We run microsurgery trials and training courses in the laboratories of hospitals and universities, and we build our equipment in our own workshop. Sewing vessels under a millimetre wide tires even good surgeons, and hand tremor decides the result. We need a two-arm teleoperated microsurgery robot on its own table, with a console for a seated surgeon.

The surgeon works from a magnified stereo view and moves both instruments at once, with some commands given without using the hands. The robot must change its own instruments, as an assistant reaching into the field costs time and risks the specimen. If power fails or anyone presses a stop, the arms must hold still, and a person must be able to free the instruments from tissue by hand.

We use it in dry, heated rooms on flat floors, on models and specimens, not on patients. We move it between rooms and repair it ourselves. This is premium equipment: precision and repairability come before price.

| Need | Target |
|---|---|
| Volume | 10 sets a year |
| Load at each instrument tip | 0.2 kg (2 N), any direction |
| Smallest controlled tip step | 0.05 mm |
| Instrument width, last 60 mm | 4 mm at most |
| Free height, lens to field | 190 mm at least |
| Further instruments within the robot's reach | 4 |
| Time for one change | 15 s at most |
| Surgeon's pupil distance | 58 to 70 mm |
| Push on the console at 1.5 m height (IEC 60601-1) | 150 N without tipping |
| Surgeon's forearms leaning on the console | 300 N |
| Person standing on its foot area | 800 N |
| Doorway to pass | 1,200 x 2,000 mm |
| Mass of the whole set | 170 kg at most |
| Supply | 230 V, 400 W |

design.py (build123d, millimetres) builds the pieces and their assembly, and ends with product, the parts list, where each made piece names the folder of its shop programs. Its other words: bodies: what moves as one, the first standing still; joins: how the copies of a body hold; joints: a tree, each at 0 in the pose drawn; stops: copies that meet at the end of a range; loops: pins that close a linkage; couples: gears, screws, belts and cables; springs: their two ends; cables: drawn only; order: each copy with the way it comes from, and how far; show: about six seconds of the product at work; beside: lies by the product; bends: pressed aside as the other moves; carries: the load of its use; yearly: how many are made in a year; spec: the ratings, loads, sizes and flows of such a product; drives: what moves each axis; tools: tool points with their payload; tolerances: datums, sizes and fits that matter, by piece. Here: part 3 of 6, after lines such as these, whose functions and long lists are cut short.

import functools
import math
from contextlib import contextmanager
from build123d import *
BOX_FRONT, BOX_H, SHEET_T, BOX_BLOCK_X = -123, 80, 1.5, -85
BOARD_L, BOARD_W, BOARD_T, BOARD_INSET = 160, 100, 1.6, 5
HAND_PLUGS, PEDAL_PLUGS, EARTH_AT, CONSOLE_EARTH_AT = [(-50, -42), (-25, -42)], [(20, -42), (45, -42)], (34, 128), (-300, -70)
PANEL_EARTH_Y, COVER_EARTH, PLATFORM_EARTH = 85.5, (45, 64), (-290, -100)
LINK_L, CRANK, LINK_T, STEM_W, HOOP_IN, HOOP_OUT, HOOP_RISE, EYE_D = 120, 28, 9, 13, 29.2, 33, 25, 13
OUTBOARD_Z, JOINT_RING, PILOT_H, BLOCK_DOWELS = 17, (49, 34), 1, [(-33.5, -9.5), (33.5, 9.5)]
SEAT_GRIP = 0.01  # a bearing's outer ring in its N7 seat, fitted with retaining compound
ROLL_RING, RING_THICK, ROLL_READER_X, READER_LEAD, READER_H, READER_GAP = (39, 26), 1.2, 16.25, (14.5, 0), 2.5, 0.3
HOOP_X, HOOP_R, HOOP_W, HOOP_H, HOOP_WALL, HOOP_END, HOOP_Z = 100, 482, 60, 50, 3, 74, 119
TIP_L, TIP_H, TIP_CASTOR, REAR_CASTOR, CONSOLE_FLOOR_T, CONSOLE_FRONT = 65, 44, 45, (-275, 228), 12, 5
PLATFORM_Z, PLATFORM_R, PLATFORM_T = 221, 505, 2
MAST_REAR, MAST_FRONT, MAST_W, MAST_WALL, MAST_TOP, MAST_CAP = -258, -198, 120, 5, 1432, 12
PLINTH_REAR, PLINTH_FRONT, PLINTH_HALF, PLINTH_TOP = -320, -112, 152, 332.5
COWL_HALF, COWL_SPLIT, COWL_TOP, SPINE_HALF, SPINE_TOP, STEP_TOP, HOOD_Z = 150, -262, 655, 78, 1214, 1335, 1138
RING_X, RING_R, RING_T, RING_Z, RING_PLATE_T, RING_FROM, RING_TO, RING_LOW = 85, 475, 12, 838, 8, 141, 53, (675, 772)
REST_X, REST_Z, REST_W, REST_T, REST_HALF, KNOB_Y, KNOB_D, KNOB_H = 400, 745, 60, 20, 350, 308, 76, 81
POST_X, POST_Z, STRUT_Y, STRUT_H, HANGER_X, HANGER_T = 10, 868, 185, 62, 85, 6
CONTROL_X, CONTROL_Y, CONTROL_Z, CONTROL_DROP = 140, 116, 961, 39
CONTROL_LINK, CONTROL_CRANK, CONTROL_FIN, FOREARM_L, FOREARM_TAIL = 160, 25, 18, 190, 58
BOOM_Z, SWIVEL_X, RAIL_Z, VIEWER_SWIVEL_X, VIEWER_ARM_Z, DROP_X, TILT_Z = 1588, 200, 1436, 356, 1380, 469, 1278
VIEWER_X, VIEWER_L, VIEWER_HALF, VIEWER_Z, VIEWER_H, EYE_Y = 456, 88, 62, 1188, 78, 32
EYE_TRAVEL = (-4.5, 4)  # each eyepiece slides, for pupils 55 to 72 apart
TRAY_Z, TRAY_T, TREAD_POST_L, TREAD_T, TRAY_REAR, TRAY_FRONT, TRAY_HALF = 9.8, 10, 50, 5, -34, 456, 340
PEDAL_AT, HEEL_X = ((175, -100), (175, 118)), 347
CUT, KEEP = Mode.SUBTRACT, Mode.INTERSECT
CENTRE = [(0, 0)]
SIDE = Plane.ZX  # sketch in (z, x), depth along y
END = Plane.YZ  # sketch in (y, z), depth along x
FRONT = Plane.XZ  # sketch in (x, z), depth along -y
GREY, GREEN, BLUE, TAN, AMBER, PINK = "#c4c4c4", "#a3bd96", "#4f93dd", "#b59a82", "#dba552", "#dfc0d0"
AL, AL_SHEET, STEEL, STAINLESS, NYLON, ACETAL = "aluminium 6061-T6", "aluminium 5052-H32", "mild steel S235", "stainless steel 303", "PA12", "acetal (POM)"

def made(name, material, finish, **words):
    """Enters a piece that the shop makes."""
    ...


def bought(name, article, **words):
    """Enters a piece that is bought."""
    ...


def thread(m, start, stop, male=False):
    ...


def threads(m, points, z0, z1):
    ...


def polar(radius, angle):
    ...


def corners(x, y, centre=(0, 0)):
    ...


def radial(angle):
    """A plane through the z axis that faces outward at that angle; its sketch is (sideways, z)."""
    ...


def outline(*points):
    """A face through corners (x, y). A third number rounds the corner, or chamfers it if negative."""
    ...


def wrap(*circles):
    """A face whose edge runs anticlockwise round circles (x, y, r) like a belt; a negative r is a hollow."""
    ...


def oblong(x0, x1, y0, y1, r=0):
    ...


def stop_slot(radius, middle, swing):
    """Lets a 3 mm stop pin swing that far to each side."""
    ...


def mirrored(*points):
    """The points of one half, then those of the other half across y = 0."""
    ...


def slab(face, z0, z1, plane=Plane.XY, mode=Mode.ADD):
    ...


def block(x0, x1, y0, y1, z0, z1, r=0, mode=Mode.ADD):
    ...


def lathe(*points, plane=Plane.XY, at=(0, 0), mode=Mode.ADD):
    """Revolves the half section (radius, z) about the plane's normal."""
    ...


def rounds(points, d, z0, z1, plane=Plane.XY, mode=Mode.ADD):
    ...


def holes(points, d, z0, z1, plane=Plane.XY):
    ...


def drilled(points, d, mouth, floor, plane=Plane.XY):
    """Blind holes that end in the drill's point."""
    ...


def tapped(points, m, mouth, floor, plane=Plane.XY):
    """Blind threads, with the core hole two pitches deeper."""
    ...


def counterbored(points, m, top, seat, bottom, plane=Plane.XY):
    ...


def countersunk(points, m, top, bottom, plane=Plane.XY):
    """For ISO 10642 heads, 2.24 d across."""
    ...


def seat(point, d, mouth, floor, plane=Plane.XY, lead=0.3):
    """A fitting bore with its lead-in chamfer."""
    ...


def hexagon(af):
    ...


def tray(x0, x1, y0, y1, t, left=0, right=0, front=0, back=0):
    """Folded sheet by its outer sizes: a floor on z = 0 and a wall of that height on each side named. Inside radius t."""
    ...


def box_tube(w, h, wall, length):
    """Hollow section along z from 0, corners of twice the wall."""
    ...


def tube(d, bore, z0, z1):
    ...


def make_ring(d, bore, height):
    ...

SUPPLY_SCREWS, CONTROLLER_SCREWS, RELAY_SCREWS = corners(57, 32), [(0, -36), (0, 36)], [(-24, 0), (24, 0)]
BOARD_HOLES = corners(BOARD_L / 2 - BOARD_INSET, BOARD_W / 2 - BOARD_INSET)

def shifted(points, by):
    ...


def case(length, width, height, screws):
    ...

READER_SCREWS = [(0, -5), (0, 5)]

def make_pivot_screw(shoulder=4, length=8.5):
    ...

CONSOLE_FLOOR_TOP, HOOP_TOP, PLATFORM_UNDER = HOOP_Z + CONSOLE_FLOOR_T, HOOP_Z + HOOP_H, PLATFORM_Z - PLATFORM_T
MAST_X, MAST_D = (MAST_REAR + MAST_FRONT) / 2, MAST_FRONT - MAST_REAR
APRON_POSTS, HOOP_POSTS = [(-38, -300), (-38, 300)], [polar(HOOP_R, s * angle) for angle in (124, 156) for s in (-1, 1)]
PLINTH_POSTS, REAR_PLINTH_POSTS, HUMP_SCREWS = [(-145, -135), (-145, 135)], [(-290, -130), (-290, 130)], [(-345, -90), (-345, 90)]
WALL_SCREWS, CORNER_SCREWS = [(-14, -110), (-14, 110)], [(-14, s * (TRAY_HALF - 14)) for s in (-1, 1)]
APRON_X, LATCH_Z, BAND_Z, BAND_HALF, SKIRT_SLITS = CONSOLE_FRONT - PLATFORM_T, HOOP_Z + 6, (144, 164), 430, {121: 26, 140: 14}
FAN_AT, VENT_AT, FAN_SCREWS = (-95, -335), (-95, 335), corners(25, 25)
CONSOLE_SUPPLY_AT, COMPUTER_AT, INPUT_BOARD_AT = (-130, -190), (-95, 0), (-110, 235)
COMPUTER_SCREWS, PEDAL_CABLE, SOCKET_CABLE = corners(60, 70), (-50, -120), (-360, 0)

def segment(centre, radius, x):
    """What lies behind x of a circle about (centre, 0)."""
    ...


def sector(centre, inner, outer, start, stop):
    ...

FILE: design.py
@made("Console floor", STEEL, GREY + " paint")
def make_console_floor():
    with BuildPart() as floor:
        slab(segment(HOOP_X, HOOP_R - HOOP_W / 2 - 0.05, APRON_X), 0, CONSOLE_FLOOR_T)
        for m, points in ((12, [(REAR_CASTOR[0], s * REAR_CASTOR[1]) for s in (-1, 1)]), (4, APRON_POSTS + [CONSOLE_EARTH_AT]), (5, WALL_SCREWS + CORNER_SCREWS), (3, shifted(BOARD_HOLES, INPUT_BOARD_AT)),
                          (3.4, shifted(SUPPLY_SCREWS, CONSOLE_SUPPLY_AT) + shifted(COMPUTER_SCREWS, COMPUTER_AT)), (6, shifted(FAN_SCREWS, FAN_AT))):
            holes(points, m, 0, CONSOLE_FLOOR_T)
        holes([PEDAL_CABLE], 16, 0, CONSOLE_FLOOR_T)  # for the pedals' cable
        for x, y in (FAN_AT, VENT_AT):  # the air's way out and in, too narrow for a finger
            for across, half in ((-22, 12), (0, 28), (22, 12)):
                block(x + across - 5, x + across + 5, y - half, y + half, 0, CONSOLE_FLOOR_T, 3, CUT)
        tapped([(0, LATCH_Z - HOOP_Z)], 4, APRON_X, APRON_X - 11, END)
    return floor.part


@bought("Fan", "axial fan 60 x 60 x 25, 24 V 2 W, 38 m3/h", material="PBT-GF30", finish="black plastic", grams=64)
def make_fan():
    """Blows toward -z."""
    with BuildPart() as case_fan:
        for z in (0, 21):
            block(-30, 30, -30, 30, z, z + 4, 4)
        tube(59.6, 57, 0, 25)
        rounds(CENTRE, 31, 0, 24.5)
        for angle in (30, 150, 270):
            slab(oblong(0, 29, -1.9, 1.9).rotate(Axis.Z, angle), 0, 3)
        holes(FAN_SCREWS, 4.3, 0, 25)
    return case_fan.part


CASTOR = "twin-wheel castor 100, M12 x 12, with brake, 100 kg"


@bought("Castor fork", CASTOR, material="PA6", finish="#707070 plastic", grams=220, threads=[thread(12, (0, 0, HOOP_Z), (0, 0, HOOP_Z + 12), True)])
def make_castor_fork():
    with BuildPart() as fork:
        slab(wrap((28, 50, 44), (0, 90, 16)), -8, 8, FRONT)
        rounds(CENTRE, 40, 101, HOOP_Z)
        rounds(CENTRE, 12, HOOP_Z, HOOP_Z + 12)
        slab(outline((60, 62), (96, 80, 2), (93, 86, 2), (56, 72)), -7, 7, FRONT)
    return fork.part


@bought("Castor wheel", CASTOR, material="TPU", finish="#666666 plastic", grams=110)
def make_castor_wheel():
    with BuildPart() as wheel:
        lathe((0, 8), (50, 8, 3), (50, 30, 5), (42, 30), (40, 32), (0, 33))
    return wheel.part


MAST_CUT = (MAST_REAR - 1, MAST_FRONT + 1, -MAST_W / 2 - 1, MAST_W / 2 + 1)


@made("Platform", AL_SHEET, "#d4d4d4 paint")
def make_platform():
    with BuildPart() as platform:
        slab(segment(HOOP_X, PLATFORM_R, CONSOLE_FRONT), 0, PLATFORM_T)
        block(*MAST_CUT, 0, PLATFORM_T, 4, CUT)
        holes(APRON_POSTS + shifted(HOOP_POSTS, (HOOP_X, 0)), 4.5, 0, PLATFORM_T)
        holes(PLINTH_POSTS + REAR_PLINTH_POSTS + HUMP_SCREWS, 4.5, 0, PLATFORM_T)
        holes([SOCKET_CABLE], 40, 0, PLATFORM_T)  # cable way to the sockets
        holes([PLATFORM_EARTH], 4.5, 0, PLATFORM_T)  # earth stud
    return platform.part


@made("Apron", AL_SHEET, "#d4d4d4 paint")
def make_apron():
    """Drawn upside down. With three screws out it draws forward, and the supply, computer and board lie open."""
    height, flange, half = PLATFORM_UNDER - HOOP_Z - 0.5, APRON_POSTS[0][0] - 12, 492
    with BuildPart() as apron:
        tray(flange, CONSOLE_FRONT, -half, half, PLATFORM_T, right=height)
        for s in (-1, 1):
            block(-20, 20, s * 438, s * 600, PLATFORM_UNDER - HOOP_TOP - 0.5, height, mode=CUT)
            slab(outline((CONSOLE_FRONT - 2 * PLATFORM_T, s * half), (flange, s * half), (flange, s * 438)), 0, PLATFORM_T, mode=CUT)
        holes(APRON_POSTS, 4.5, 0, PLATFORM_T)
        holes([(0, PLATFORM_UNDER - LATCH_Z)], 4.5, APRON_X, CONSOLE_FRONT, END)
    return apron.part


@made("Apron band", AL_SHEET, "#d4d4d4 paint")
def make_apron_band():
    with BuildPart() as band:
        block(-BAND_HALF, BAND_HALF, *BAND_Z, 0, PLATFORM_T, 2)
    return band.part


SKIRT_END = math.degrees(math.acos((CONSOLE_FRONT - 3 * PLATFORM_T - HOOP_X) / PLATFORM_R))


@made("Platform skirt", AL_SHEET, "#d4d4d4 paint")
def make_platform_skirt():
    height = PLATFORM_UNDER - HOOP_TOP
    with BuildPart() as skirt:
        slab(sector(0, PLATFORM_R - 1 - PLATFORM_T, PLATFORM_R - 1, SKIRT_END, 360 - SKIRT_END), 0, height)
        for angle, depth in SKIRT_SLITS.items():
            for s in (-1, 1):
                slab(oblong(-1.5, 1.5, height - depth, height), PLATFORM_R - 10, PLATFORM_R, radial(s * angle), CUT)
    return skirt.part


HUMP_H, HUMP_REAR, HUMP_INLET, HUMP_LINK = 42, -392, 28, -30


@made("Socket hump", NYLON, GREY + " plastic")
def make_socket_hump():
    def plan(inset):
        return outline(*mirrored((PLINTH_REAR - 0.5 - inset, 158 - inset), (-372 + inset, 158 - inset, 8), (HUMP_REAR + inset, 70, 60)))

    with BuildPart() as hump:
        slab(plan(0), 0, HUMP_H)
        slab(plan(SHEET_T), 0, HUMP_H - 2.5, mode=CUT)
        rounds(HUMP_SCREWS, 10, 0, HUMP_H - 1)
        holes(HUMP_SCREWS, 3.3, 0, 14)
        slab(oblong(HUMP_INLET - 20, HUMP_INLET + 20, 20 - 13.75, 20 + 13.75), HUMP_REAR - 1, HUMP_REAR + 4, END, CUT)  # IEC C14 inlet with switch
        holes([(HUMP_LINK, 20)], 16.2, HUMP_REAR - 1, HUMP_REAR + 4, END)  # link socket
    return hump.part


@bought("Computer", "video and control computer 24 V 90 W, with fibre link, two 4K display outputs and two-channel safety relay", material="aluminium", finish="black plastic", grams=1500, threads=threads(3, COMPUTER_SCREWS, 0, 6))
def make_computer():
    return case(140, 170, 60, COMPUTER_SCREWS)


@made("Input board", "FR4", "green")
def make_input_board():
    with BuildPart() as board:
        block(-BOARD_L / 2, BOARD_L / 2, -BOARD_W / 2, BOARD_W / 2, 0, BOARD_T)
        holes(BOARD_HOLES, 3.2, 0, BOARD_T)
    return board.part


# ---------------------------------------------------------------- console: column

def rows(*heights, y=40):
    return [(s * y, z) for z in heights for s in ((-1, 1) if y else (0,))]


COWL_SCREWS, FRONT_BOX_POSTS, RING_BOLTS, HOOD_SCREWS = rows(620), rows(420), rows(700, 800), rows(1220, 1360, y=25)
HOOD_SIDE_SCREWS, STRIP_SCREWS, STRIP_W, STRIP_WALL = [(z, -212) for z in (1220, 1360)], [(z, -238) for z in (860, 960, 1060)], 20, 2
SCROLL_SCREWS, REAR_COWL_POSTS, SPINE_POSTS, STEP_POSTS = rows(900), rows(400, 760, y=0), rows(900, 1150, y=0), rows(1245, 1305, y=0)
BOOM_BOLTS, RING_CABLE_Z, LOW_CABLE_Z = [(MAST_X + 5, -36), (MAST_X + 5, 36)], 770, 190


@made("Mast", STEEL, GREY + " paint")
def make_mast():
    """Heights are those over the floor."""
    with BuildPart() as mast:
        block(-MAST_D / 2, MAST_D / 2, -MAST_W / 2, MAST_W / 2, CONSOLE_FLOOR_TOP, MAST_TOP, 2 * MAST_WALL)
        block(MAST_WALL - MAST_D / 2, MAST_D / 2 - MAST_WALL, MAST_WALL - MAST_W / 2, MAST_W / 2 - MAST_WALL, CONSOLE_FLOOR_TOP, MAST_TOP, MAST_WALL, CUT)
        holes(COWL_SCREWS + FRONT_BOX_POSTS + HOOD_SCREWS + SCROLL_SCREWS, 4, 0, MAST_D, END)
        holes(RING_BOLTS, 5, 0, MAST_D, END)
        holes([(0, RING_CABLE_Z), (0, LOW_CABLE_Z)], 18, 0, MAST_D, END)  # cable ways
        holes(REAR_COWL_POSTS + SPINE_POSTS + STEP_POSTS, 4, 0, -MAST_D, END)
        holes(shifted(HOOD_SIDE_SCREWS + STRIP_SCREWS, (0, -MAST_X)), 4, -MAST_W, MAST_W, SIDE)
    return mast.part


@made("Mast cap", STEEL, GREY + " paint")
def make_mast_cap():
    with BuildPart() as cap:
        block(-MAST_D / 2, MAST_D / 2, -MAST_W / 2, MAST_W / 2, 0, MAST_CAP, 2 * MAST_WALL)
        holes(shifted(BOOM_BOLTS, (-MAST_X, 0)), 8, 0, MAST_CAP)
        holes([(5, 0)], 12, 0, MAST_CAP)
    return cap.part


@made("Plinth", AL_SHEET, GREY + " paint")
def make_plinth():
    """Drawn upside down, as is its rear half."""
    h = PLINTH_TOP - PLATFORM_Z
    with BuildPart() as plinth:
        tray(MAST_CUT[0], PLINTH_FRONT, -PLINTH_HALF, PLINTH_HALF, SHEET_T, 0, h, h, h)
        block(PLINTH_REAR, *MAST_CUT[1:], 0, SHEET_T, 4, CUT)
        holes(PLINTH_POSTS, 4.5, 0, SHEET_T)
    return plinth.part


@made("Rear plinth", AL_SHEET, GREY + " paint")
def make_rear_plinth():
    h = PLINTH_TOP - PLATFORM_Z
    with BuildPart() as plinth:
        tray(PLINTH_REAR, MAST_CUT[0] - 0.5, -PLINTH_HALF, PLINTH_HALF, SHEET_T, h, 0, h, h)
        holes(REAR_PLINTH_POSTS, 4.5, 0, SHEET_T)
    return plinth.part


def cowl(low, high, half, depth, screws, roof):
    """A column cover: x is the height over the floor, and its walls point along z toward the mast."""
    with BuildPart() as cover:
        tray(low, high, -half, half, SHEET_T, right=depth * roof, front=depth, back=depth)
        holes([(z, y) for y, z in screws], 4.5, 0, SHEET_T)
    return cover.part


REAR_COWL_X, FRONT_BOX_X, SPINE_X, STEP_X = MAST_REAR - 60 - SHEET_T, MAST_FRONT + 20 + 2 * SHEET_T, MAST_REAR - 75 - SHEET_T, MAST_REAR - 40 - SHEET_T


@made("Rear cowl", AL_SHEET, GREY + " paint")
def make_rear_cowl():
    with BuildPart() as cover:
        add(cowl(PLINTH_TOP + 0.5, RING_Z - RING_PLATE_T - 0.5, COWL_HALF, COWL_SPLIT - REAR_COWL_X, REAR_COWL_POSTS, False))
        holes([(23, z) for z in (348, 486)], 11, -COWL_HALF, COWL_HALF, SIDE)
    return cover.part


@made("Front cowl", AL_SHEET, GREY + " paint")
def make_front_cowl():
    return cowl(PLINTH_TOP + 0.5, COWL_TOP, COWL_HALF, MAST_FRONT + SHEET_T - COWL_SPLIT - 0.5, COWL_SCREWS + FRONT_BOX_POSTS, False)


@made("Front box", AL_SHEET, GREY + " paint")
def make_front_box():
    return cowl(PLINTH_TOP + 0.5, 515, 118, 21, FRONT_BOX_POSTS, True)


@made("Spine cover", AL_SHEET, GREY + " paint")
def make_spine_cover():
    return cowl(RING_Z + 0.5, SPINE_TOP, SPINE_HALF, COWL_SPLIT - SPINE_X - 0.5, SPINE_POSTS, True)


@made("Step cover", AL_SHEET, GREY + " paint")
def make_step_cover():
    return cowl(SPINE_TOP + 0.5, STEP_TOP, SPINE_HALF, COWL_SPLIT - STEP_X - 0.5, STEP_POSTS, True)


@made("Mast hood", AL_SHEET, GREY + " paint")
def make_mast_hood():
    face, top = MAST_FRONT + SHEET_T, MAST_TOP + MAST_CAP - 2
    with BuildPart() as hood:
        add(cowl(HOOD_Z, top, SPINE_HALF, face - COWL_SPLIT, HOOD_SCREWS, False))
        fillet(hood.edges().filter_by(Axis.Y).group_by(Axis.Z)[-1].group_by(Axis.X)[-1], 22)
        holes([(face - x, z) for z, x in HOOD_SIDE_SCREWS], 4.5, -SPINE_HALF, SPINE_HALF, SIDE)
        slab(wrap((44, 1264, 3), (59, 1283, 3)), -SPINE_HALF, SPINE_HALF, SIDE, CUT)
    return hood.part


@made("Side strip", "aluminium 6063-T6", GREY + " paint")
def make_side_strip():
    """Square tube on the mast's side; its screws go in through the outer wall. Heights are those over the floor."""
    screws = [(z, 0) for z, _ in STRIP_SCREWS]
    with BuildPart() as strip:
        with BuildSketch(Plane.XY.offset(RING_Z + 0.5)):
            Rectangle(STRIP_W, STRIP_W)
            Rectangle(STRIP_W - 2 * STRIP_WALL, STRIP_W - 2 * STRIP_WALL, mode=CUT)
        extrude(amount=HOOD_Z - RING_Z - 1)
        holes(screws, 4.5, -STRIP_W, 0, SIDE)
        holes(screws, 8, 0, STRIP_W, SIDE)
    return strip.part


POD_X, POD_Y, POD_SCREWS = -286, 115, [(-8, 0), (22, 0)]


@made("Side pod", NYLON, GREY + " plastic")
def make_side_pod():
    wall, floor, step, top, rim = 2, 11, 82, 358, 6
    with BuildPart() as pod:
        block(-22, 36, -29, 29, 0, step, 3)
        block(-36, 36, -35, 35, step, top, 3)
        block(wall - 22, 36 - wall, wall - 29, 29 - wall, floor, step + wall, 2, CUT)
        block(wall - 36, 36 - wall, wall - 35, 35 - wall, step + wall, top - rim - wall, 2, CUT)
        block(wall - 36, 36 - wall, wall - 35, 35 - wall, top - rim, top, 2, CUT)
        holes([(z, -14) for z in (step + 14, 240)], 11, -35, 35, SIDE)
        holes([(z, x) for z in (step + 8, 220, top - rim - 8) for x in (-29, 29)] + [(z, x) for z in (floor + 7, 67) for x in (-7, 10)], 4, -35, 35, SIDE)
        for s in (-1, 1):
            block(-16, 30, s * 9, s * 23, 0, floor, 3, CUT)
        holes(POD_SCREWS, 3.3, 0, floor)
    return pod.part


@made("Scroll cover", NYLON, GREY + " plastic")
def make_scroll_cover():
    """Stands on the ring in front of the mast, whose face is x = 0."""
    half, wall, top = 86, 2, 140
    with BuildPart() as cover:
        slab(outline(*mirrored((0, half), (top - 14, half, 14), (top - 14, 30, 14), (top + 6, 18, 10))).moved(Rot(0, 0, 90)), -14, 15, END)
        block(-14, 15 - wall, wall - half, half - wall, 0, top - 22, mode=CUT)
        block(-14, 0, -MAST_W / 2 - 0.5, MAST_W / 2 + 0.5, 0, 2 * top, mode=CUT)
        screws = shifted(SCROLL_SCREWS, (0, -RING_Z))
        rounds(screws, 13, 0, 14, END)
        counterbored(screws, 4, 15, 5, 0, END)
    return cover.part


# ---------------------------------------------------------------- console: ring and wrist rest

RING_IN, RING_UNDER, WEB_FRONT = RING_R - RING_T, RING_Z - RING_PLATE_T, MAST_FRONT + RING_PLATE_T
PAD_ANGLES, PAD_Z, PAD_SCREWS, PAD_FLOOR = (63, 79), 806, [(0, -12), (0, 12)], 4.5
RING_BOX_Y, RING_BOX_H, RING_BOX_WALL = MAST_W / 2 + 1 + RING_PLATE_T, 120, 4
REST_BOLTS, KNOB_SCREWS = (REST_X - 14, REST_X + 8), [(-24, 0), (24, 0)]


def on_ring(radius, x):
    return math.sqrt(radius**2 - (x - RING_X) ** 2)


def side_arm():
    """The arm on +y, about the ring's centre; its lower edge rises evenly toward the surgeon."""
    sections = []
    for k in range(-1, 10):
        angle, low = RING_FROM + (RING_TO - RING_FROM) * k / 8, RING_LOW[0] + (RING_LOW[1] - RING_LOW[0]) * k / 8
        sections.append(oblong(RING_IN - 10, RING_R + 10, low - 200, low).moved(radial(angle - 90).location))
    with BuildPart() as arm:
        slab(sector(0, RING_IN, RING_R, RING_TO, RING_FROM), RING_LOW[0] - 10, RING_Z)
        loft(sections, mode=CUT)
        holes(shifted(PAD_SCREWS, (0, PAD_Z)), 4, RING_IN - 1, RING_R + 1, radial(PAD_ANGLES[0]))
        tapped(shifted(PAD_SCREWS, (0, PAD_Z)), 4, RING_IN - 1, RING_IN + 8.5, radial(PAD_ANGLES[1]))
    return arm.part


@made("Right side arm", AL_SHEET, GREY + " paint")
def make_right_side_arm():
    return side_arm()


@made("Left side arm", AL_SHEET, GREY + " paint")
def make_left_side_arm():
    return mirror(side_arm(), Plane.XZ)

@made("Ring plate", AL_SHEET, GREY + " paint")
def make_ring_plate():
    front, rear, radius = -178, -272, RING_IN - 0.05
    with BuildPart() as plate:
        rounds([(RING_X, 0)], 2 * radius, 0, RING_PLATE_T)
        slab(outline(*mirrored((front, 400), (rear, 400), (rear, COWL_HALF + 8), (PLINTH_REAR - 2, COWL_HALF))), 0, RING_PLATE_T, mode=KEEP)
        block(MAST_REAR - 1, MAST_FRONT, -MAST_W / 2 - 1, MAST_W / 2 + 1, 0, RING_PLATE_T, 4, CUT)
        holes([(POD_X + x, s * POD_Y) for x, _ in POD_SCREWS for s in (-1, 1)], 4.5, 0, RING_PLATE_T)
    return plate.part


@made("Ring web", AL_SHEET, GREY + " paint")
def make_ring_web():
    """In the plane across the mast: x sideways, y the height over the floor."""
    half = on_ring(RING_IN, MAST_FRONT) - 0.2
    with BuildPart() as web:
        slab(outline((half, RING_UNDER), (-half, RING_UNDER), (-half, 700), (-215, 700, 60), (-160, COWL_TOP + 2), (160, COWL_TOP + 2), (215, 700, 60), (half, 700)), 0, RING_PLATE_T)
        holes(RING_BOLTS, 5.5, 0, RING_PLATE_T)
        holes([(0, RING_CABLE_Z)], 18, 0, RING_PLATE_T)
    return web.part


RING_BOX_ENDS = [on_ring(RING_IN - 0.05, x) - RING_BOX_Y for x in (MAST_REAR, MAST_FRONT)]


@made("Ring box", "aluminium 6063-T6", GREY + " paint")
def make_ring_box():
    """Lies behind the web and under the plate, from the mast to a side arm, and takes the wrist rest's moment as torsion:
    the rest sinks 2 mm under 300 N. z runs along it."""
    short, long = RING_BOX_ENDS
    with BuildPart() as box:
        box_tube(MAST_D, RING_BOX_H, RING_BOX_WALL, long)
        slab(outline((-MAST_D / 2, short), (MAST_D / 2, long), (-MAST_D / 2, long)), -RING_BOX_H, RING_BOX_H, FRONT, CUT)
    return box.part


@made("Ring bulkhead", AL_SHEET, GREY + " paint")
def make_ring_bulkhead():
    with BuildPart() as plate:
        block(-MAST_D / 2, MAST_D / 2, -RING_BOX_H / 2, RING_BOX_H / 2, 0, RING_PLATE_T, 2 * RING_BOX_WALL)
    return plate.part


@made("Arm pad", NYLON, GREY + " plastic")
def make_arm_pad():
    """Its middle is z = 0, so that it fits either arm."""
    half, wall, start, stop = RING_Z - PAD_Z, 2.5, 55, 94

    def plan(inset):
        with BuildSketch() as sketch:
            add(sector(0, RING_IN - 50 + inset, RING_IN - 0.1 + inset, start + inset / 8, stop - inset / 8))
            fillet(sketch.vertices().sort_by_distance((0, 0, 0))[:2], 36 - inset)
        return sketch.sketch.face()

    with BuildPart() as pad:
        slab(plan(0), -half, half)
        slab(plan(wall), wall - half, half - wall, mode=CUT)
        for angle in PAD_ANGLES:
            rounds(PAD_SCREWS, 13, RING_IN - 49, RING_IN - 0.05, radial(angle))
            counterbored(PAD_SCREWS, 4, RING_IN - 55, RING_IN - PAD_FLOOR, RING_IN, radial(angle))
        for s in (-1, 1):
            holes([polar(RING_IN - 22, angle) for angle in (77, 86)], 16, s * half, s * (half - 1))
    return pad.part


def rest_bracket():
    inner, outer = (shifted([polar(r, RING_TO)], (RING_X, 0))[0] for r in (RING_IN, RING_R))
    with BuildPart() as bracket:
        slab(outline(inner, (372, REST_HALF), (420, REST_HALF), (420, REST_HALF + 12, 4), outer), REST_Z - 4, REST_Z + 56)
        counterbored([(REST_Z + REST_T / 2, x) for x in REST_BOLTS], 6, REST_HALF + 40, REST_HALF + 9, REST_HALF, SIDE)
    return bracket.part


@made("Right rest bracket", AL, GREY + " paint")
def make_right_rest_bracket():
    return rest_bracket()


@made("Left rest bracket", AL, GREY + " paint")
def make_left_rest_bracket():
    return mirror(rest_bracket(), Plane.XZ)


@made("Rest bar", AL, "#d8d8d8 anodised")
def make_rest_bar():
    with BuildPart() as bar:
        block(-REST_W / 2, REST_W / 2, -REST_HALF, REST_HALF, 0, REST_T)
        for s in (-1, 1):
            tapped([(REST_T / 2, x - REST_X) for x in REST_BOLTS], 6, s * REST_HALF, s * (REST_HALF - 14), SIDE)
            holes(shifted(KNOB_SCREWS, (0, s * KNOB_Y)), 4.5, 0, REST_T)
            holes([(0, s * KNOB_Y)], 8, 0, REST_T)
    return bar.part


REST_PAD = [(-28, 0), (28, 0), (28, 32), (25, 38), (18, 42), (3, 40), (-12, 36), (-22, 29), (-28, 20)]


@made("Wrist pad", "foam", AMBER + " plastic")
def make_wrist_pad():
    with BuildPart() as pad:
        slab(outline(*REST_PAD), -266, 266, FRONT)
    return pad.part


@made("End knob", AL, "#a8a8a8 anodised")
def make_end_knob():
    r = KNOB_D / 2
    with BuildPart() as knob:
        lathe((18, 0), (r, 0, -0.5), (r, KNOB_H, -1.5), (11.15, KNOB_H), (11.15, KNOB_H - 4), (18, KNOB_H - 4))
        tapped(KNOB_SCREWS, 4, 0, 13)
    return knob.part


@bought("Console stop button", "latching stop button 22 mm, low head, 2 NC", material="PA6", finish="black plastic", grams=30, threads=[{"male": True, "d": 22, "pitch": 1.5, "from": [0, 0, -13], "to": [0, 0, -0.5]}])
def make_console_stop_button():
    with BuildPart() as button:
        lathe((0, -45), (10, -45), (10, -13), (11, -13), (11, 0), (14, 0), (14, 1.5), (11, 2), (11, 5, 2), (0, 5))
    return button.part


STRUT_T, POST_HALF = 6, 15
STRUT_RUN = (POST_X - WEB_FRONT, STRUT_Y - POST_HALF + STRUT_T)
STRUT_L, STRUT_ANGLE = math.hypot(*STRUT_RUN), math.degrees(math.atan2(STRUT_RUN[1], STRUT_RUN[0]))
STRUT_BACK = STRUT_T / 2 * STRUT_RUN[1] / STRUT_RUN[0] + 0.05
HANGER_BOLTS, HOUSING_BOLTS, HANGER_CABLES = rows(1048, 1066, y=0), rows(1047, y=32), rows(1086, y=32)


@made("Strut", AL_SHEET, GREY + " paint")
def make_strut():
    """x along it from the ring's web, y the height over the floor."""
    low = RING_UNDER - STRUT_H - 6
    with BuildPart() as strut:
        slab(outline((STRUT_BACK, low), (STRUT_L - STRUT_BACK, POST_Z), (STRUT_L - STRUT_BACK, POST_Z + STRUT_H), (30, low + STRUT_H + 6), (STRUT_BACK, low + STRUT_H)), -STRUT_T / 2, STRUT_T / 2)
    return strut.part


@made("Post", AL, GREY + " paint")
def make_post():
    with BuildPart() as post:
        slab(outline((POST_X, POST_Z), (46, POST_Z + 18), (46, 1038, 10), (HANGER_X, 1038), (HANGER_X, 1076), (62, 1076), (POST_X, 1058, 4)), -POST_HALF, POST_HALF, FRONT)
        tapped(HANGER_BOLTS, 5, HANGER_X, HANGER_X - 13, END)
        holes([(POST_X + 8, POST_Z + 15 + 14 * k) for k in range(3)], 5, -POST_HALF, POST_HALF, FRONT)
    return post.part


@made("Hanger plate", AL_SHEET, GREY + " paint")
def make_hanger_plate():
    with BuildPart() as plate:
        block(-60, 60, 1008, 1110, 0, HANGER_T, 10)
        countersunk(HANGER_BOLTS, 5, HANGER_T, 0)
        holes(HOUSING_BOLTS, 5.5, 0, HANGER_T)
        holes(HANGER_CABLES, 12, 0, HANGER_T)
    return plate.part


# ---------------------------------------------------------------- control arms

SENSOR = "miniature absolute encoder 13 mm, 16 bit, BiSS-C, 5 V, with ball bearings"
AXIS_SENSOR = "on-axis absolute encoder 17 mm, 16 bit, BiSS-C, 5 V, without bearings, and its magnet screw M4"
SENSOR_D, SENSOR_L, SENSOR_SEAT, SENSOR_FIT, SENSOR_SET, FORK_GAP, FORK_T, EYE_T, FIN_HALF = 13, 14, 13.05, 4.02, 3, 16.5, 6, 10, 2
ELBOW_SHIM, ELBOW_SCREW_L = 3, 16  # the elbow's two bearings and their shim are longer than the screw's shoulder, so its head clamps them
CONTROL_WEIGHT_AT, CONTROL_WEIGHT_L, TAIL_T, GIMBAL_REACH = (-42, -8), 26, 13, 24
SPINDLE_TOP, SPINDLE_SOCKET, AXIS_SENSOR_D, AXIS_SENSOR_H, CRANK_RING, CRANK_FACE = 45, 10, 17, 10, (24, 16), 12.5
AXLE_END, AXLE_HEAD, FLANGE_RECESS, POST_SHANK, POST_NECK = FORK_GAP + 5, FORK_GAP + FORK_T + 3.5, 17.5, 6, 7.9
BALANCE_OVER, BALANCE_UNDER, BALANCE_D, BALANCE_WIRE = 32, 10, 7.5, 1.2  # the balance spring's posts, over and under the shoulder axis
# Hard stops: radius of the pin's way, middle of the swing, and the swing to each side
HAND_YAW_STOP, LEAN_STOP, BEND_STOP = (13, 90, 40), (BALANCE_UNDER, 8, 25), (11.5, 6, 25)
GIMBAL_STOP_R, ROLL_SWING, PITCH_PIN, PEN_TAB = 10, 90, (4, 8.6), 0.75
PITCH_SWING = 180 - math.degrees(math.atan2(*PITCH_PIN) + math.asin(6 / math.hypot(*PITCH_PIN)))
PEN_SWING = 180 - math.degrees(math.asin((PEN_TAB + 1) / GIMBAL_STOP_R))


@bought("Joint encoder body", SENSOR, material="aluminium", finish=GREEN + " paint", grams=5)
def make_joint_encoder_body():
    with BuildPart() as body:
        rounds(CENTRE, SENSOR_D, -SENSOR_L, 0)
        holes(CENTRE, 4, -10, 0)
    return body.part


@bought("Joint encoder shaft", SENSOR, material="stainless steel 303", finish="stainless steel", grams=1.5)
def make_joint_encoder_shaft():
    with BuildPart() as shaft:
        lathe((0, -10), (2, -10), (2, 6.5, -0.3), (0, 6.5))
        block(1.5, 3, -2, 2, 1.5, 6.5, mode=CUT)  # flat for the set screw
    return shaft.part


@bought("Axis encoder", AXIS_SENSOR, material="aluminium", finish=GREEN + " paint", grams=3)
def make_axis_encoder():
    with BuildPart() as cup:
        rounds(CENTRE, AXIS_SENSOR_D, 0, AXIS_SENSOR_H)
        holes(CENTRE, 15.4, 0, 5.5)
    return cup.part


@bought("Magnet screw", AXIS_SENSOR, material="brass", finish="nickel", grams=2.2, threads=[thread(4, (0, 0, 0), (0, 0, -7), True)])
def make_magnet_screw():
    with BuildPart() as screw:
        lathe((0, -7), (2, -7, -0.4), (2, 0), (4, 0), (4, 1), (0, 1))
        slab(hexagon(8), 0.5, 3.5)
    return screw.part


@bought("Crank encoder ring", "absolute magnetic encoder ring 24 x 16, 17 bit", material="stainless steel 430", finish="blackened steel", grams=2.3)
def make_crank_encoder_ring():
    return make_ring(*CRANK_RING, RING_THICK)


@made("Control housing", AL, GREEN + " anodised")
def make_control_housing():
    """Its barrels end on z = 0. Each holds a yaw spindle in two 688 bearings, with its encoder over them."""
    neck, under, top = HANGER_X + HANGER_T - CONTROL_X, 25, 70
    barrels = [(0, -CONTROL_Y), (0, CONTROL_Y)]
    with BuildPart() as housing:
        slab(outline(*mirrored((19, CONTROL_Y + 19, 19), (-19, CONTROL_Y + 19, 19), (-19, 45, 10), (neck, 45))), under, top)
        rounds(barrels, 38, 0, under)
        for barrel in barrels:
            holes([barrel], 11, 0, top)
            holes([barrel], AXIS_SENSOR_D + 0.05, SPINDLE_TOP, top)
            for mouth, way in ((0, 1), (SPINDLE_TOP, -1)):
                holes([barrel], 14, mouth, mouth + 7 * way)
                seat(barrel, 16 - SEAT_GRIP, mouth, mouth + 5 * way)
            slab(stop_slot(*HAND_YAW_STOP).moved(Pos(*barrel)), 0, 3.5, mode=CUT)
        for x in (-8, 8):
            block(x - 3.5, x + 3.5, -50, 50, top - 12, top, 3.4, CUT)
        tapped(shifted(HOUSING_BOLTS, (0, -CONTROL_Z - CONTROL_DROP)), 5, neck, neck + 13, END)
    return housing.part


@made("Control spindle", STAINLESS, "stainless steel")
def make_control_spindle():
    """Its collar lies between the fork and the lower bearing, under z = 0. It is pressed and pinned in the fork."""
    low, top = -0.5 - SPINDLE_SOCKET, SPINDLE_TOP - 0.2
    with BuildPart() as spindle:
        lathe((0, low), (4.015, low, -0.4), (4.015, -0.5), (5.2, -0.5), (5.2, 0), (4, 0), (4, top, -0.8), (0, top))
        tapped(CENTRE, 4, top, top - 8)
        holes([(0, (low - 0.5) / 2)], 2.02, -5, 5, END)
    return spindle.part


@made("Control fork", AL, GREEN + " anodised")
def make_control_fork():
    """A flanged 686 bearing in each cheek carries the shoulder axle."""
    top, out, reader = CONTROL_DROP - 0.5, FORK_GAP + FORK_T, sum(CRANK_RING) / 4
    with BuildPart() as fork:
        slab(wrap((0, 0, 13), (5, top - 2, 2), (-5, top - 2, 2)), -out, out, FRONT)
        rounds([(0, BALANCE_OVER)], 7, out, AXLE_HEAD, FRONT)
        slab(oblong(-FORK_GAP, FORK_GAP, -20, top - SPINDLE_SOCKET, 4), -14, 14, END, CUT)
        for s, d in ((1, FLANGE_RECESS), (-1, AXIS_SENSOR_D + 0.05)):
            holes(CENTRE, d, s * out, s * (AXLE_END - 1), FRONT)
            seat((0, 0), 13 - SEAT_GRIP, s * (AXLE_END - 1), s * FORK_GAP, FRONT)
        slab(stop_slot(LEAN_STOP[0], LEAN_STOP[1] - 90, LEAN_STOP[2]), out - 3, out, FRONT, CUT)
        drilled([(0, BALANCE_OVER)], 3, AXLE_HEAD, AXLE_HEAD - POST_SHANK - 1, FRONT)
        countersunk([(y, reader) for _, y in READER_SCREWS], 2, -out, -FORK_GAP, FRONT)
        holes(CENTRE, 8, top - SPINDLE_SOCKET, top)
        holes([(0, top - SPINDLE_SOCKET / 2)], 1.98, -12, 12, END)
        holes([polar(*HAND_YAW_STOP[:2])], 2.98, top - SPINDLE_SOCKET - 1, top)
    return fork.part


@made("Control axle", STAINLESS, "stainless steel")
def make_control_axle():
    """Pinned to the link, which hangs along +x. The post in its head takes the balance spring, and is the shoulder's stop."""
    end, head = AXLE_END - 0.2, 3 - AXLE_HEAD
    with BuildPart() as axle:
        lathe((0, -AXLE_HEAD), (13, -AXLE_HEAD, -0.5), (13, head), (4, head), (4, -AXLE_END), (3, -AXLE_END), (3, end, -0.5), (0, end))
        tapped(CENTRE, 4, end, end - 8)
        holes([(BALANCE_UNDER, 0)], 3, -AXLE_HEAD, head)
        holes([(-FIN_HALF - 0.5 - EYE_T / 2, 0)], 2.02, -4, 4, SIDE)
    return axle.part


@made("Spring post", STAINLESS, "stainless steel")
def make_spring_post():
    with BuildPart() as post:
        lathe((0, -POST_SHANK), (1.51, -POST_SHANK, -0.2), (1.51, 0), (2.25, 0), (2.25, 0.6), (1.25, 0.6), (1.25, 0.6 + POST_NECK), (2.25, 0.6 + POST_NECK), (2.25, 1.4 + POST_NECK), (0, 1.4 + POST_NECK))
    return post.part


BALANCE_L = math.dist((0, BALANCE_OVER), polar(BALANCE_UNDER, LEAN_STOP[1] - 90)) + 2.5  # inside the hooks, which go round the far sides of the posts' necks


@made("Balance spring", "stainless steel 304", "stainless steel")
def make_balance_spring():
    """Pulls across the shoulder axis, and so cancels the weight that would swing the link back to plumb."""
    return make_ring(BALANCE_D, BALANCE_D - 2 * BALANCE_WIRE, BALANCE_L)


def tube_end():
    """Takes the link's tube, from +x."""
    slab(wrap((0, 0, EYE_D / 2), (21, -4, 1.5), (21, 4, 1.5)), 0, EYE_T)
    holes([(0, EYE_T / 2)], 8.05, 14.5, 23, END)


@made("Link hub", AL, GREEN + " anodised")
def make_link_hub():
    """Its bosses lie against the bearings on the axle."""
    low, high = -0.5, FORK_GAP - FIN_HALF - 0.5
    with BuildPart() as hub:
        tube_end()
        rounds(CENTRE, 8.2, low, high)
        holes(CENTRE, 6.02, low, high)
        holes([(EYE_T / 2, 0)], 1.98, -10, 10, SIDE)
        holes([(BEND_STOP[0], 0)], 2.98, 0, EYE_T)  # for the elbow's stop pin
    return hub.part


@made("Link eye", AL, GREEN + " anodised")
def make_link_eye():
    """Seat for a 684 bearing; it takes the rod's thinner tube too."""
    with BuildPart() as eye:
        tube_end()
        drilled([(0, EYE_T / 2)], 4.05, 14.5, 8, END)
        holes(CENTRE, 7.6, 0, EYE_T)
        seat((0, 0), 9 - SEAT_GRIP, 0, 4)
    return eye.part


@made("Elbow eye", AL, GREEN + " anodised")
def make_elbow_eye():
    """One bore for two F684 bearings, flanges outward; the one at the elbow block is sunk."""
    with BuildPart() as eye:
        tube_end()
        holes(CENTRE, 10.5, 0, 1)
        for mouth, floor in ((1, EYE_T), (EYE_T, 1)):
            seat((0, 0), 9 - SEAT_GRIP, mouth, floor, lead=0.2)
    return eye.part


@bought("Elbow screw", f"low-head shoulder screw 4 x {EYE_T}, M3, with locking patch", material=STAINLESS, finish="stainless steel", grams=1.4, threads=[thread(3, (0, 0, -EYE_T), (0, 0, -ELBOW_SCREW_L), True)])
def make_elbow_screw():
    return make_pivot_screw(EYE_T, ELBOW_SCREW_L)


def carbon_tube(name, d, length):
    bought(name, f"carbon tube {d} x {d - 2}, cut to {length:g}", material="carbon fibre", finish=GREEN + " paint", grams=round(0.0048 * (d - 1) * length, 1))(functools.partial(make_ring, d, d - 2, length))


carbon_tube("Link tube", 8, CONTROL_LINK - 29)
carbon_tube("Rod tube", 4, CONTROL_LINK - 17)
carbon_tube("Forearm tube", 10, FOREARM_TAIL + FOREARM_L - GIMBAL_REACH - SENSOR_L - 1)


@made("Control crank", AL, GREEN + " anodised")
def make_control_crank():
    """Turns on two 686 bearings on the axle."""
    top = CRANK_FACE + PILOT_H
    with BuildPart() as crank:
        slab(wrap((CONTROL_CRANK, 0, 4.5), (20, 10.5, -5.5), (0, 0, 15), (-21, 6.5, -5.5), (*CONTROL_WEIGHT_AT, 4.5), (-18, -14, -5.5), (0, 0, 15), (20, -10.5, -5.5)), -FIN_HALF, FIN_HALF)
        rounds(CENTRE, 19, FIN_HALF, CRANK_FACE)
        rounds(CENTRE, CRANK_RING[1] - 0.04, CRANK_FACE, top)
        rounds([(CONTROL_CRANK, 0)], 5.5, FIN_HALF, FIN_HALF + 0.5)
        holes(CENTRE, 11, -FIN_HALF, top)
        seat((0, 0), 13 - SEAT_GRIP, -FIN_HALF, 5 - FIN_HALF)
        seat((0, 0), 13 - SEAT_GRIP, top, top - 5)
        slab(stop_slot(BEND_STOP[0], 90 + BEND_STOP[1], BEND_STOP[2]), -FIN_HALF, FIN_HALF, mode=CUT)
        holes([(CONTROL_CRANK, 0)], 3, -FIN_HALF, top)
        holes([CONTROL_WEIGHT_AT], 4.5, -FIN_HALF, FIN_HALF)
    return crank.part


@made("Control weight", STAINLESS, GREEN + " paint")
def make_control_weight():
    """One on each side of the crank; with the tail weight they balance the forearm."""
    with BuildPart() as weight:
        lathe((0, 0), (12, 0, -0.5), (12, CONTROL_WEIGHT_L, -1), (0, CONTROL_WEIGHT_L))
        tapped(CENTRE, 4, 0, 8)
    return weight.part


@made("Elbow block", AL, GREEN + " anodised")
def make_elbow_block():
    """The link's pivot is the origin; the forearm passes below it."""
    with BuildPart() as part:
        slab(oblong(-11, 11, -CONTROL_FIN - 10, 9 - CONTROL_FIN, 3), -6, CONTROL_CRANK + 8, END)
        slab(outline((-5, 8 - CONTROL_FIN), (CONTROL_CRANK + 5, 8 - CONTROL_FIN), (CONTROL_CRANK + 5, 5, 5), (-5, 5, 5)), -FIN_HALF, FIN_HALF, FRONT)
        rounds(CENTRE, 5.5, 0, FIN_HALF + 0.5, FRONT)
        rounds([(CONTROL_CRANK, 0)], 5.5, 0, -FIN_HALF - 0.5, FRONT)
        holes([(0, 0), (CONTROL_CRANK, 0)], 3, -3, 3, FRONT)
        holes([(0, -CONTROL_FIN)], 10.05, -6, CONTROL_CRANK + 8, END)
    return part.part


@made("Tail weight", STAINLESS, GREEN + " paint")
def make_tail_weight():
    with BuildPart() as weight:
        slab(wrap(*(c for k in range(4) for c in ((*polar(20, 45 + 90 * k), 5), (*polar(15, 90 + 90 * k), -6)))), 0, TAIL_T)
        holes(CENTRE, 10.05, 0, TAIL_T)
    return weight.part


@made("Gimbal cup", AL, GREEN + " anodised")
def make_gimbal_cup():
    """Joins the forearm and the roll encoder, whose face is z = 0."""
    end = ROLL_SWING + math.degrees(math.asin(1 / GIMBAL_STOP_R))
    with BuildSketch() as collar:  # its ends stop the roll
        Circle(8)
        add(sector(0, 7, GIMBAL_STOP_R + 1.5, end, 360 - end))
        fillet([v for v in collar.vertices() if abs(math.hypot(v.X, v.Y) - 8) < 0.01 and v.X < 0], 1.1)
    with BuildPart() as cup:
        slab(collar.sketch.face(), -3, 0)
        holes(CENTRE, 15, -3, 0)
        lathe((SENSOR_SEAT / 2, 0, -0.3), (8, 0), (8, -SENSOR_L - 1), (6.5, -SENSOR_L - 5), (6.5, -SENSOR_L - 13), (5.03, -SENSOR_L - 13, -0.3), (5.03, -SENSOR_L), (SENSOR_SEAT / 2, -SENSOR_L))
        holes([(0, -SENSOR_L / 2)], 4, -9, 9, END)  # for the encoder's leads
    return cup.part


def gimbal_bracket(reach, side):
    """An angle: its foot on z = 0 takes a shaft; its ring, `side` off that axis and `reach` along it, holds the next encoder."""
    with BuildPart() as bracket:
        slab(wrap((0, 0, 5), (side + 5, -5, 0), (side + 5, 5, 0)), 0, 6)
        slab(wrap((-5, 0, 0), (5, 0, 0), (0, reach, 9)), side, side + 5, END)
        holes(CENTRE, SENSOR_FIT, 0, 6)
        holes([(0, SENSOR_SET)], 2, 0, -10, END)
        holes([(0, reach)], SENSOR_SEAT, side, side + 5, END)
    return bracket.part


@made("Outer gimbal", AL, GREEN + " anodised")
def make_outer_gimbal():
    """One pin in its foot stops the roll, and two in its neck the pitch."""
    reach = GIMBAL_REACH - 0.5
    with BuildPart() as gimbal:
        add(gimbal_bracket(reach, 20))
        holes([(GIMBAL_STOP_R, 0)], 1.98, 0, 6)
        holes([(s * PITCH_PIN[0], reach - PITCH_PIN[1]) for s in (-1, 1)], 1.98, 20, 25, END)
    return gimbal.part


@made("Inner gimbal", AL, GREEN + " anodised")
def make_inner_gimbal():
    with BuildPart() as gimbal:
        add(gimbal_bracket(19.5, 5))
        holes([(0, 19.5 - GIMBAL_STOP_R)], 1.98, 5, 10, END)  # for the pin that stops the pen
    return gimbal.part


PEN_L, PINCH_PIN, PINCH_SPRING, PINCH_SPRING_L, PINCH_SENSOR = 100, (3.5, 78), 58, 8, 36


@made("Pen grip", NYLON, "#555555 plastic")
def make_pen_grip():
    with BuildPart() as pen:
        lathe((0, 0), (5, 0, -1), (7, 22, 30), (7, 86, 30), (4.5, PEN_L, 2), (0, PEN_L))
        slab(outline(*mirrored((GIMBAL_STOP_R + 1, PEN_TAB), (GIMBAL_STOP_R - 1.2, PEN_TAB), (3.5, 2.2))), 0, 4)  # meets the stop pin
        block(1, 8, -2.8, 2.8, 30, 88, mode=CUT)
        holes([(0, PINCH_SPRING)], 4.2, -3, 2, END)
        block(-1, 1, -2.2, 2.2, PINCH_SENSOR - 2.2, PINCH_SENSOR + 2.2, mode=CUT)
        holes([PINCH_PIN[::-1]], 2.1, -8, 8, SIDE)
        holes(CENTRE, 4.1, 0, 8)
    return pen.part


@made("Pinch lever", NYLON, "#555555 plastic")
def make_pinch_lever():
    """Its tail rests on the floor of the pen's slot."""
    with BuildPart() as lever:
        slab(outline((86, 1), (86, 4.5), (PINCH_PIN[1], 6.6), (32, 11.5, 1), (32, 7.5), (PINCH_SPRING - 4, 5), (PINCH_SPRING + 4, 5), (PINCH_PIN[1], 1.4), (84, 1.4), (84, 1)), -2.5, 2.5, SIDE)
        holes([PINCH_PIN[::-1]], 2.2, -3, 3, SIDE)
        holes([(0, PINCH_SENSOR)], 3.1, 6, 9, END)
    return lever.part


@made("Pinch spring", "stainless steel 304", "stainless steel")
def make_pinch_spring():
    return make_ring(3.5, 2.8, PINCH_SPRING_L)


@bought("Pinch sensor", "linear Hall sensor 4 x 4, 5 V", material="PBT-GF30", finish="black plastic", grams=0.05)
def make_pinch_sensor():
    with BuildPart() as sensor:
        block(-1, 0.6, -2, 2, -2, 2)
    return sensor.part


@bought("Pinch magnet", "MAGNET 3x2")
def make_pinch_magnet():
    with BuildPart() as magnet:
        rounds(CENTRE, 3, 0, 2)
    return magnet.part


# ---------------------------------------------------------------- boom and viewer

BOOM_FOOT, BOOM_HALF, HEAD_T, HEAD_BOLTS = MAST_TOP + MAST_CAP, 20, 24, [(70, 0), (140, 0)]
SWIVEL_LOW, RAIL_T, WAIST_SCREWS, HANGER_SCREWS = 1530, 21, [(-11, 0), (11, 0)], [(-12, 0), (12, 0)]
FOOT_SCREWS = [(MAST_X - 3, 0), (MAST_X + 17, 0)]
BOOM_HOLES, BOOM_REAR, REAR_SCREWS = [(x, z) for x in (-43, 42) for z in (1543, 1573)], -240, rows(1470, 1485, 1500, y=0)
# Each swivel has a disc spring under its screw, which squeezes its friction washers with about 550 N: 11 N at the viewer turn it.
# Outer diameter, bore, thickness, free height, and how far it is pressed
BOOM_SPRING, VIEWER_SPRING, BOOM_STACK = (25, 12.2, 0.7, 1.6, 0.45), (20, 10.2, 0.8, 1.35, 0.3), HEAD_T - 10.5
BOOM_JOURNAL_END, VIEWER_JOURNAL_END = BOOM_STACK + 2 + BOOM_SPRING[3] - BOOM_SPRING[4], -2 - VIEWER_SPRING[3] + VIEWER_SPRING[4]
BOOM_STOP_R, BOOM_SWING, VIEWER_STOP_R, VIEWER_STOP_Z, STOP_PIN_D = 35, 90, 14, 26, 5


@made("Boom foot", AL, GREY + " anodised")
def make_boom_foot():
    with BuildPart() as foot:
        block(MAST_REAR + 14, MAST_FRONT - 1, -48, 48, 0, 10, 4)
        holes(BOOM_BOLTS, 9, 0, 10)
        counterbored([(x, s * 11) for x, _ in FOOT_SCREWS for s in (-1, 1)], 5, 0, 5.2, 10)
        holes([(MAST_X + 7, 0)], 8, 0, 10)
    return foot.part


@made("Boom", AL, GREY + " anodised")
def make_boom():
    """An elbowed channel that is open on its far side."""
    low = BOOM_FOOT + 10
    with BuildPart() as boom:
        slab(outline((BOOM_REAR, low), (-202, low), (-202, 1470, 8), (-41, 1527, 40), (116, 1527), (116, 1546, 8), (155, 1546), (155, BOOM_Z), (-37, BOOM_Z, 30), (BOOM_REAR, 1515, 8)), -BOOM_HALF, BOOM_HALF, FRONT)
        slab(outline((-232, 1480, 8), (-196, 1480, 8), (-42, 1534, 40), (50, 1534, 8), (50, 1581, 8), (-36, 1581, 30), (-232, 1510, 8)), -BOOM_HALF, BOOM_HALF - 6, FRONT, CUT)
        tapped([(x, s * 11) for x, _ in FOOT_SCREWS for s in (-1, 1)], 5, low, low + 13)
        holes([(MAST_X + 7, 0)], 8, low, 1490)  # cable way
        tapped(HEAD_BOLTS, 6, BOOM_Z, BOOM_Z - 15)
        holes(BOOM_HOLES, 4, -BOOM_HALF, BOOM_HALF, FRONT)
        tapped(REAR_SCREWS, 3, BOOM_REAR, BOOM_REAR + 6.2, END)
    return boom.part


@made("Boom head", AL, GREY + " anodised")
def make_boom_head():
    with BuildPart() as head:
        slab(wrap(*mirrored((SWIVEL_X, 0, 41), (152, 40, -12), (53, 24, 4))), 0, HEAD_T)
        counterbored(HEAD_BOLTS, 6, HEAD_T, HEAD_T - 7, 0)
        holes([(SWIVEL_X, 0)], 30, HEAD_T, BOOM_STACK - 1)
        holes([(HEAD_T / 2 + 4, 124)], 5, -50, 50, SIDE)
        seat((SWIVEL_X, 0), 16.06, 0, HEAD_T)
        slab(sector(SWIVEL_X, BOOM_STOP_R - 3, BOOM_STOP_R + 3, -BOOM_SWING, BOOM_SWING), 0, 5, mode=CUT)  # for the stop pin
        holes(shifted([polar(BOOM_STOP_R, s * BOOM_SWING) for s in (-1, 1)], (SWIVEL_X, 0)), 6, 0, 5)
    return head.part


@made("Boom swivel", AL, GREY + " anodised")
def make_boom_swivel():
    """Its disc lies under the friction washer, at z = 0."""
    low = SWIVEL_LOW - BOOM_Z + 1
    with BuildPart() as swivel:
        lathe((0, low), (23, low, -1), (23, -24), (43, -24, -1), (43, 0, -1), (8, 0), (8, BOOM_STACK + 1.4, -0.3), (6, BOOM_STACK + 1.4), (6, BOOM_JOURNAL_END, -0.3), (0, BOOM_JOURNAL_END))
        tapped(CENTRE, 8, BOOM_JOURNAL_END, -2)
        drilled([(BOOM_STOP_R, 0)], STOP_PIN_D - 0.02, 0, -13)
        tapped(WAIST_SCREWS, 5, low, low + 13)
    return swivel.part


@made("Waist bracket", AL, GREY + " anodised")
def make_waist_bracket():
    low = RAIL_Z + RAIL_T
    with BuildPart() as bracket:
        slab(outline((-50, low), (42, low), (42, low + 4), (14, low + 42, 8), (36, SWIVEL_LOW - 5), (36, SWIVEL_LOW), (-24, SWIVEL_LOW), (-24, low + 38, 8), (-50, low + 4)), -12, 12, FRONT)
        holes(WAIST_SCREWS, 6.5, low, SWIVEL_LOW)
        for s in (-1, 1):  # pockets, which leave a rib down each edge and the middle
            slab(outline((-43, low + 5, 3), (-4, low + 5, 3), (-4, SWIVEL_LOW - 6, 3), (-19, SWIVEL_LOW - 6, 3), (-19, low + 36, 3)), s * 12, s * 8, FRONT, CUT)
            slab(outline((1, low + 5, 3), (35, low + 5, 3), (10, low + 39, 3), (1, low + 39, 3)), s * 12, s * 8, FRONT, CUT)
    return bracket.part


@made("Viewer rail", AL, GREY + " anodised")
def make_viewer_rail():
    with BuildPart() as rail:
        block(148, 392, -15, 15, 0, RAIL_T, 3)
        for s in (-1, 1):
            block(140, 400, s * 11, s * 16, 7, RAIL_T - 7, mode=CUT)
        counterbored(shifted(WAIST_SCREWS, (SWIVEL_X, 0)), 5, 0, 14, RAIL_T)
        counterbored(shifted(HANGER_SCREWS, (VIEWER_SWIVEL_X, 0)), 4, RAIL_T, RAIL_T - 9, 0)
        holes([(RAIL_T - 3.5, x) for x in (272, 312)], 2.98, -15, 15, SIDE)
    return rail.part


@made("Viewer hanger", AL, GREY + " anodised")
def make_viewer_hanger():
    """Hangs from z = 0; its journal carries the viewer's arm."""
    shoulder, end = VIEWER_ARM_Z + 21 - RAIL_Z, VIEWER_ARM_Z + VIEWER_JOURNAL_END - RAIL_Z
    with BuildPart() as hanger:
        lathe((0, 0), (19, 0), (19, -12), (10, -22), (10, shoulder), (5, shoulder), (5, end, -0.5), (0, end))
        tapped(HANGER_SCREWS, 4, 0, -9)
        tapped(CENTRE, 5, end, end + 13)
        holes([(-7, 0)], 7, -20, 20, SIDE)
        drilled([(0, VIEWER_ARM_Z + VIEWER_STOP_Z - RAIL_Z)], STOP_PIN_D - 0.02, -10, -1.5, END)  # stop pin
    return hanger.part


@made("Viewer arm", AL, GREY + " anodised")
def make_viewer_arm():
    """Its eye is the origin."""
    drop, low = DROP_X - VIEWER_SWIVEL_X, TILT_Z + 9 - VIEWER_ARM_Z
    with BuildPart() as arm:
        slab(outline((-11, 0), (drop - 13, 0, 6), (drop - 10, low), (drop + 10, low), (drop + 12, 16, 6), (drop + 38, 24), (drop + 38, 28), (drop - 4, 26), (drop - 18, 20), (-11, 20)), -11, 11, FRONT)
        seat((0, 0), 10.06, 20, 0)
        drilled([(VIEWER_STOP_R, 0)], STOP_PIN_D - 0.02, 20, 8.5)  # stop pin
        tapped([(drop, 0)], 6, low, low + 13)
        holes([(drop - 4, 10)], 10, -11, 11, FRONT)
    return arm.part


BALL_MOUNT = "miniature friction ball mount 16 mm, M6 studs, 0.6 N m"


@bought("Ball mount socket", BALL_MOUNT, material="aluminium", finish="aluminium", grams=8, threads=[thread(6, (0, 0, 9), (0, 0, 18), True)])
def make_ball_mount_socket():
    with BuildPart() as socket:
        lathe((0, 18), (3, 18), (3, 9), (8.5, 9), (8.5, -2), (0, -2))
        Sphere(6, mode=CUT)
    return socket.part


@bought("Ball mount ball", BALL_MOUNT, material="stainless steel 303", finish="stainless steel", grams=14, threads=[thread(6, (0, 0, -12), (0, 0, -23), True)])
def make_ball_mount_ball():
    with BuildPart() as ball:
        Sphere(6)
        lathe((0, -4), (2.5, -4), (2.5, -9), (7, -9), (7, -12), (3, -12), (3, -23), (0, -23))
    return ball.part


VIEWER_SCREWS = corners(VIEWER_HALF - 6, VIEWER_H / 2 - 6, (0, VIEWER_H / 2))
VIEWER_WALL, EYE_SLIDE_T, EYE_CLAMP_X = 3, 14, 8


def eye_way(s, at, r):
    """What a circle that moves with the eyepiece on side s sweeps; its sketch is (y, at)."""
    return wrap(*((s * (EYE_Y + shift), at, r) for shift in EYE_TRAVEL))


@made("Viewer housing", NYLON, "#a98868 plastic")
def make_viewer_housing():
    wall, seam = VIEWER_WALL, VIEWER_H - 11
    with BuildPart() as housing:
        slab(oblong(-VIEWER_HALF, VIEWER_HALF, 0, VIEWER_H, 4), 0, VIEWER_L - 3, END)
        slab(oblong(wall - VIEWER_HALF, VIEWER_HALF - wall, wall, VIEWER_H - wall, 2), wall, VIEWER_L, END, CUT)
        rounds(VIEWER_SCREWS, 8, wall, VIEWER_L - 3, END)
        holes(VIEWER_SCREWS, 2.3, VIEWER_L - 15, VIEWER_L, END)
        holes([(DROP_X - VIEWER_X, 0)], 6.4, VIEWER_H - wall, VIEWER_H)
        rounds([(0, 50)], 14, -8, 0, END)
        holes([(0, 50)], 6, -8, wall, END)  # cable entry
        for k in range(-4, 5):
            block(15, 65, 10 * k - 1.5, 10 * k + 1.5, 0, wall, 1.4, CUT)  # vents
        for s in (-1, 1):
            block(0, VIEWER_L, s * VIEWER_HALF, s * (VIEWER_HALF - 0.8), seam, seam + 1, mode=CUT)
            slab(eye_way(s, EYE_CLAMP_X + 3 - VIEWER_L, 1.75).rotate(Axis.Z, 90), 0, wall, mode=CUT)  # for the thumb screw
    return housing.part


@made("Viewer face", NYLON, "#a98868 plastic")
def make_viewer_face():
    with BuildPart() as face:
        slab(oblong(-VIEWER_HALF, VIEWER_HALF, 0, VIEWER_H, 4), 0, 3, END)
        for s in (-1, 1):
            slab(eye_way(s, VIEWER_H / 2, 18.15), 0, 3, END, CUT)
        holes(VIEWER_SCREWS, 3.2, 0, 3, END)
    return face.part


@made("Eyepiece slide", NYLON, "#a98868 plastic")
def make_eyepiece_slide():
    """Holds an eyepiece behind the face, and stands on the housing's floor, where a thumb screw clamps it."""
    with BuildPart() as slide:
        slab(wrap((0, VIEWER_H / 2, 21.5), (-11, VIEWER_WALL + 1, 1), (11, VIEWER_WALL + 1, 1)), -EYE_SLIDE_T, -0.3, END)
        holes([(0, VIEWER_H / 2)], 36.2, -EYE_SLIDE_T, 0, END)
        holes([(-EYE_CLAMP_X, 0)], 4, VIEWER_WALL, VIEWER_WALL + 9)
    return slide.part


@bought("Insert M3", "INSERT M3x4")
def make_insert():
    with BuildPart() as insert:
        tube(4, 3, -4, 0)
    return insert.part


EYEPIECE = "eyepiece cell with 1.3-type 4K OLED microdisplay and driver, 5 V 3 W"


@bought("Eyepiece", EYEPIECE, material="aluminium", finish="black plastic", grams=70)
def make_eyepiece():
    with BuildPart() as cell:
        lathe((0, -55), (18, -55), (18, 0), (20, 0), (20, 16, 2), (14, 16), (14, 10), (0, 10))
    return cell.part


@bought("Eyepiece lens", EYEPIECE, material="glass", finish="clear", grams=5)
def make_eyepiece_lens():
    with BuildPart() as lens:
        rounds(CENTRE, 28, 10, 13)
    return lens.part


# ---------------------------------------------------------------- foot controller and stool

TREAD_POSTS = [(x, s * y) for x, y in ((95, 315), (335, 315), (425, 240), (250, 0)) for s in ((-1, 1) if y else (0,))]
PEDAL_SCREWS, GUARD_SCREWS, SILL_SCREWS, TRAY_FEET = [(-60, 0), (60, 0)], [(150, 46), (150, 190)], [(438, -30), (438, 170)], [(385, -265), (385, 265)]
HEELS, TREAD_Z, TRAY_BLOCK_H = [(HEEL_X, y) for _, y in PEDAL_AT], TRAY_Z + TRAY_T + TREAD_POST_L, 22


def tray_outline(rear, half):
    return outline((rear, -half, 5), (TRAY_FRONT, -half, 95), (TRAY_FRONT, half, 95), (rear, half, 5))
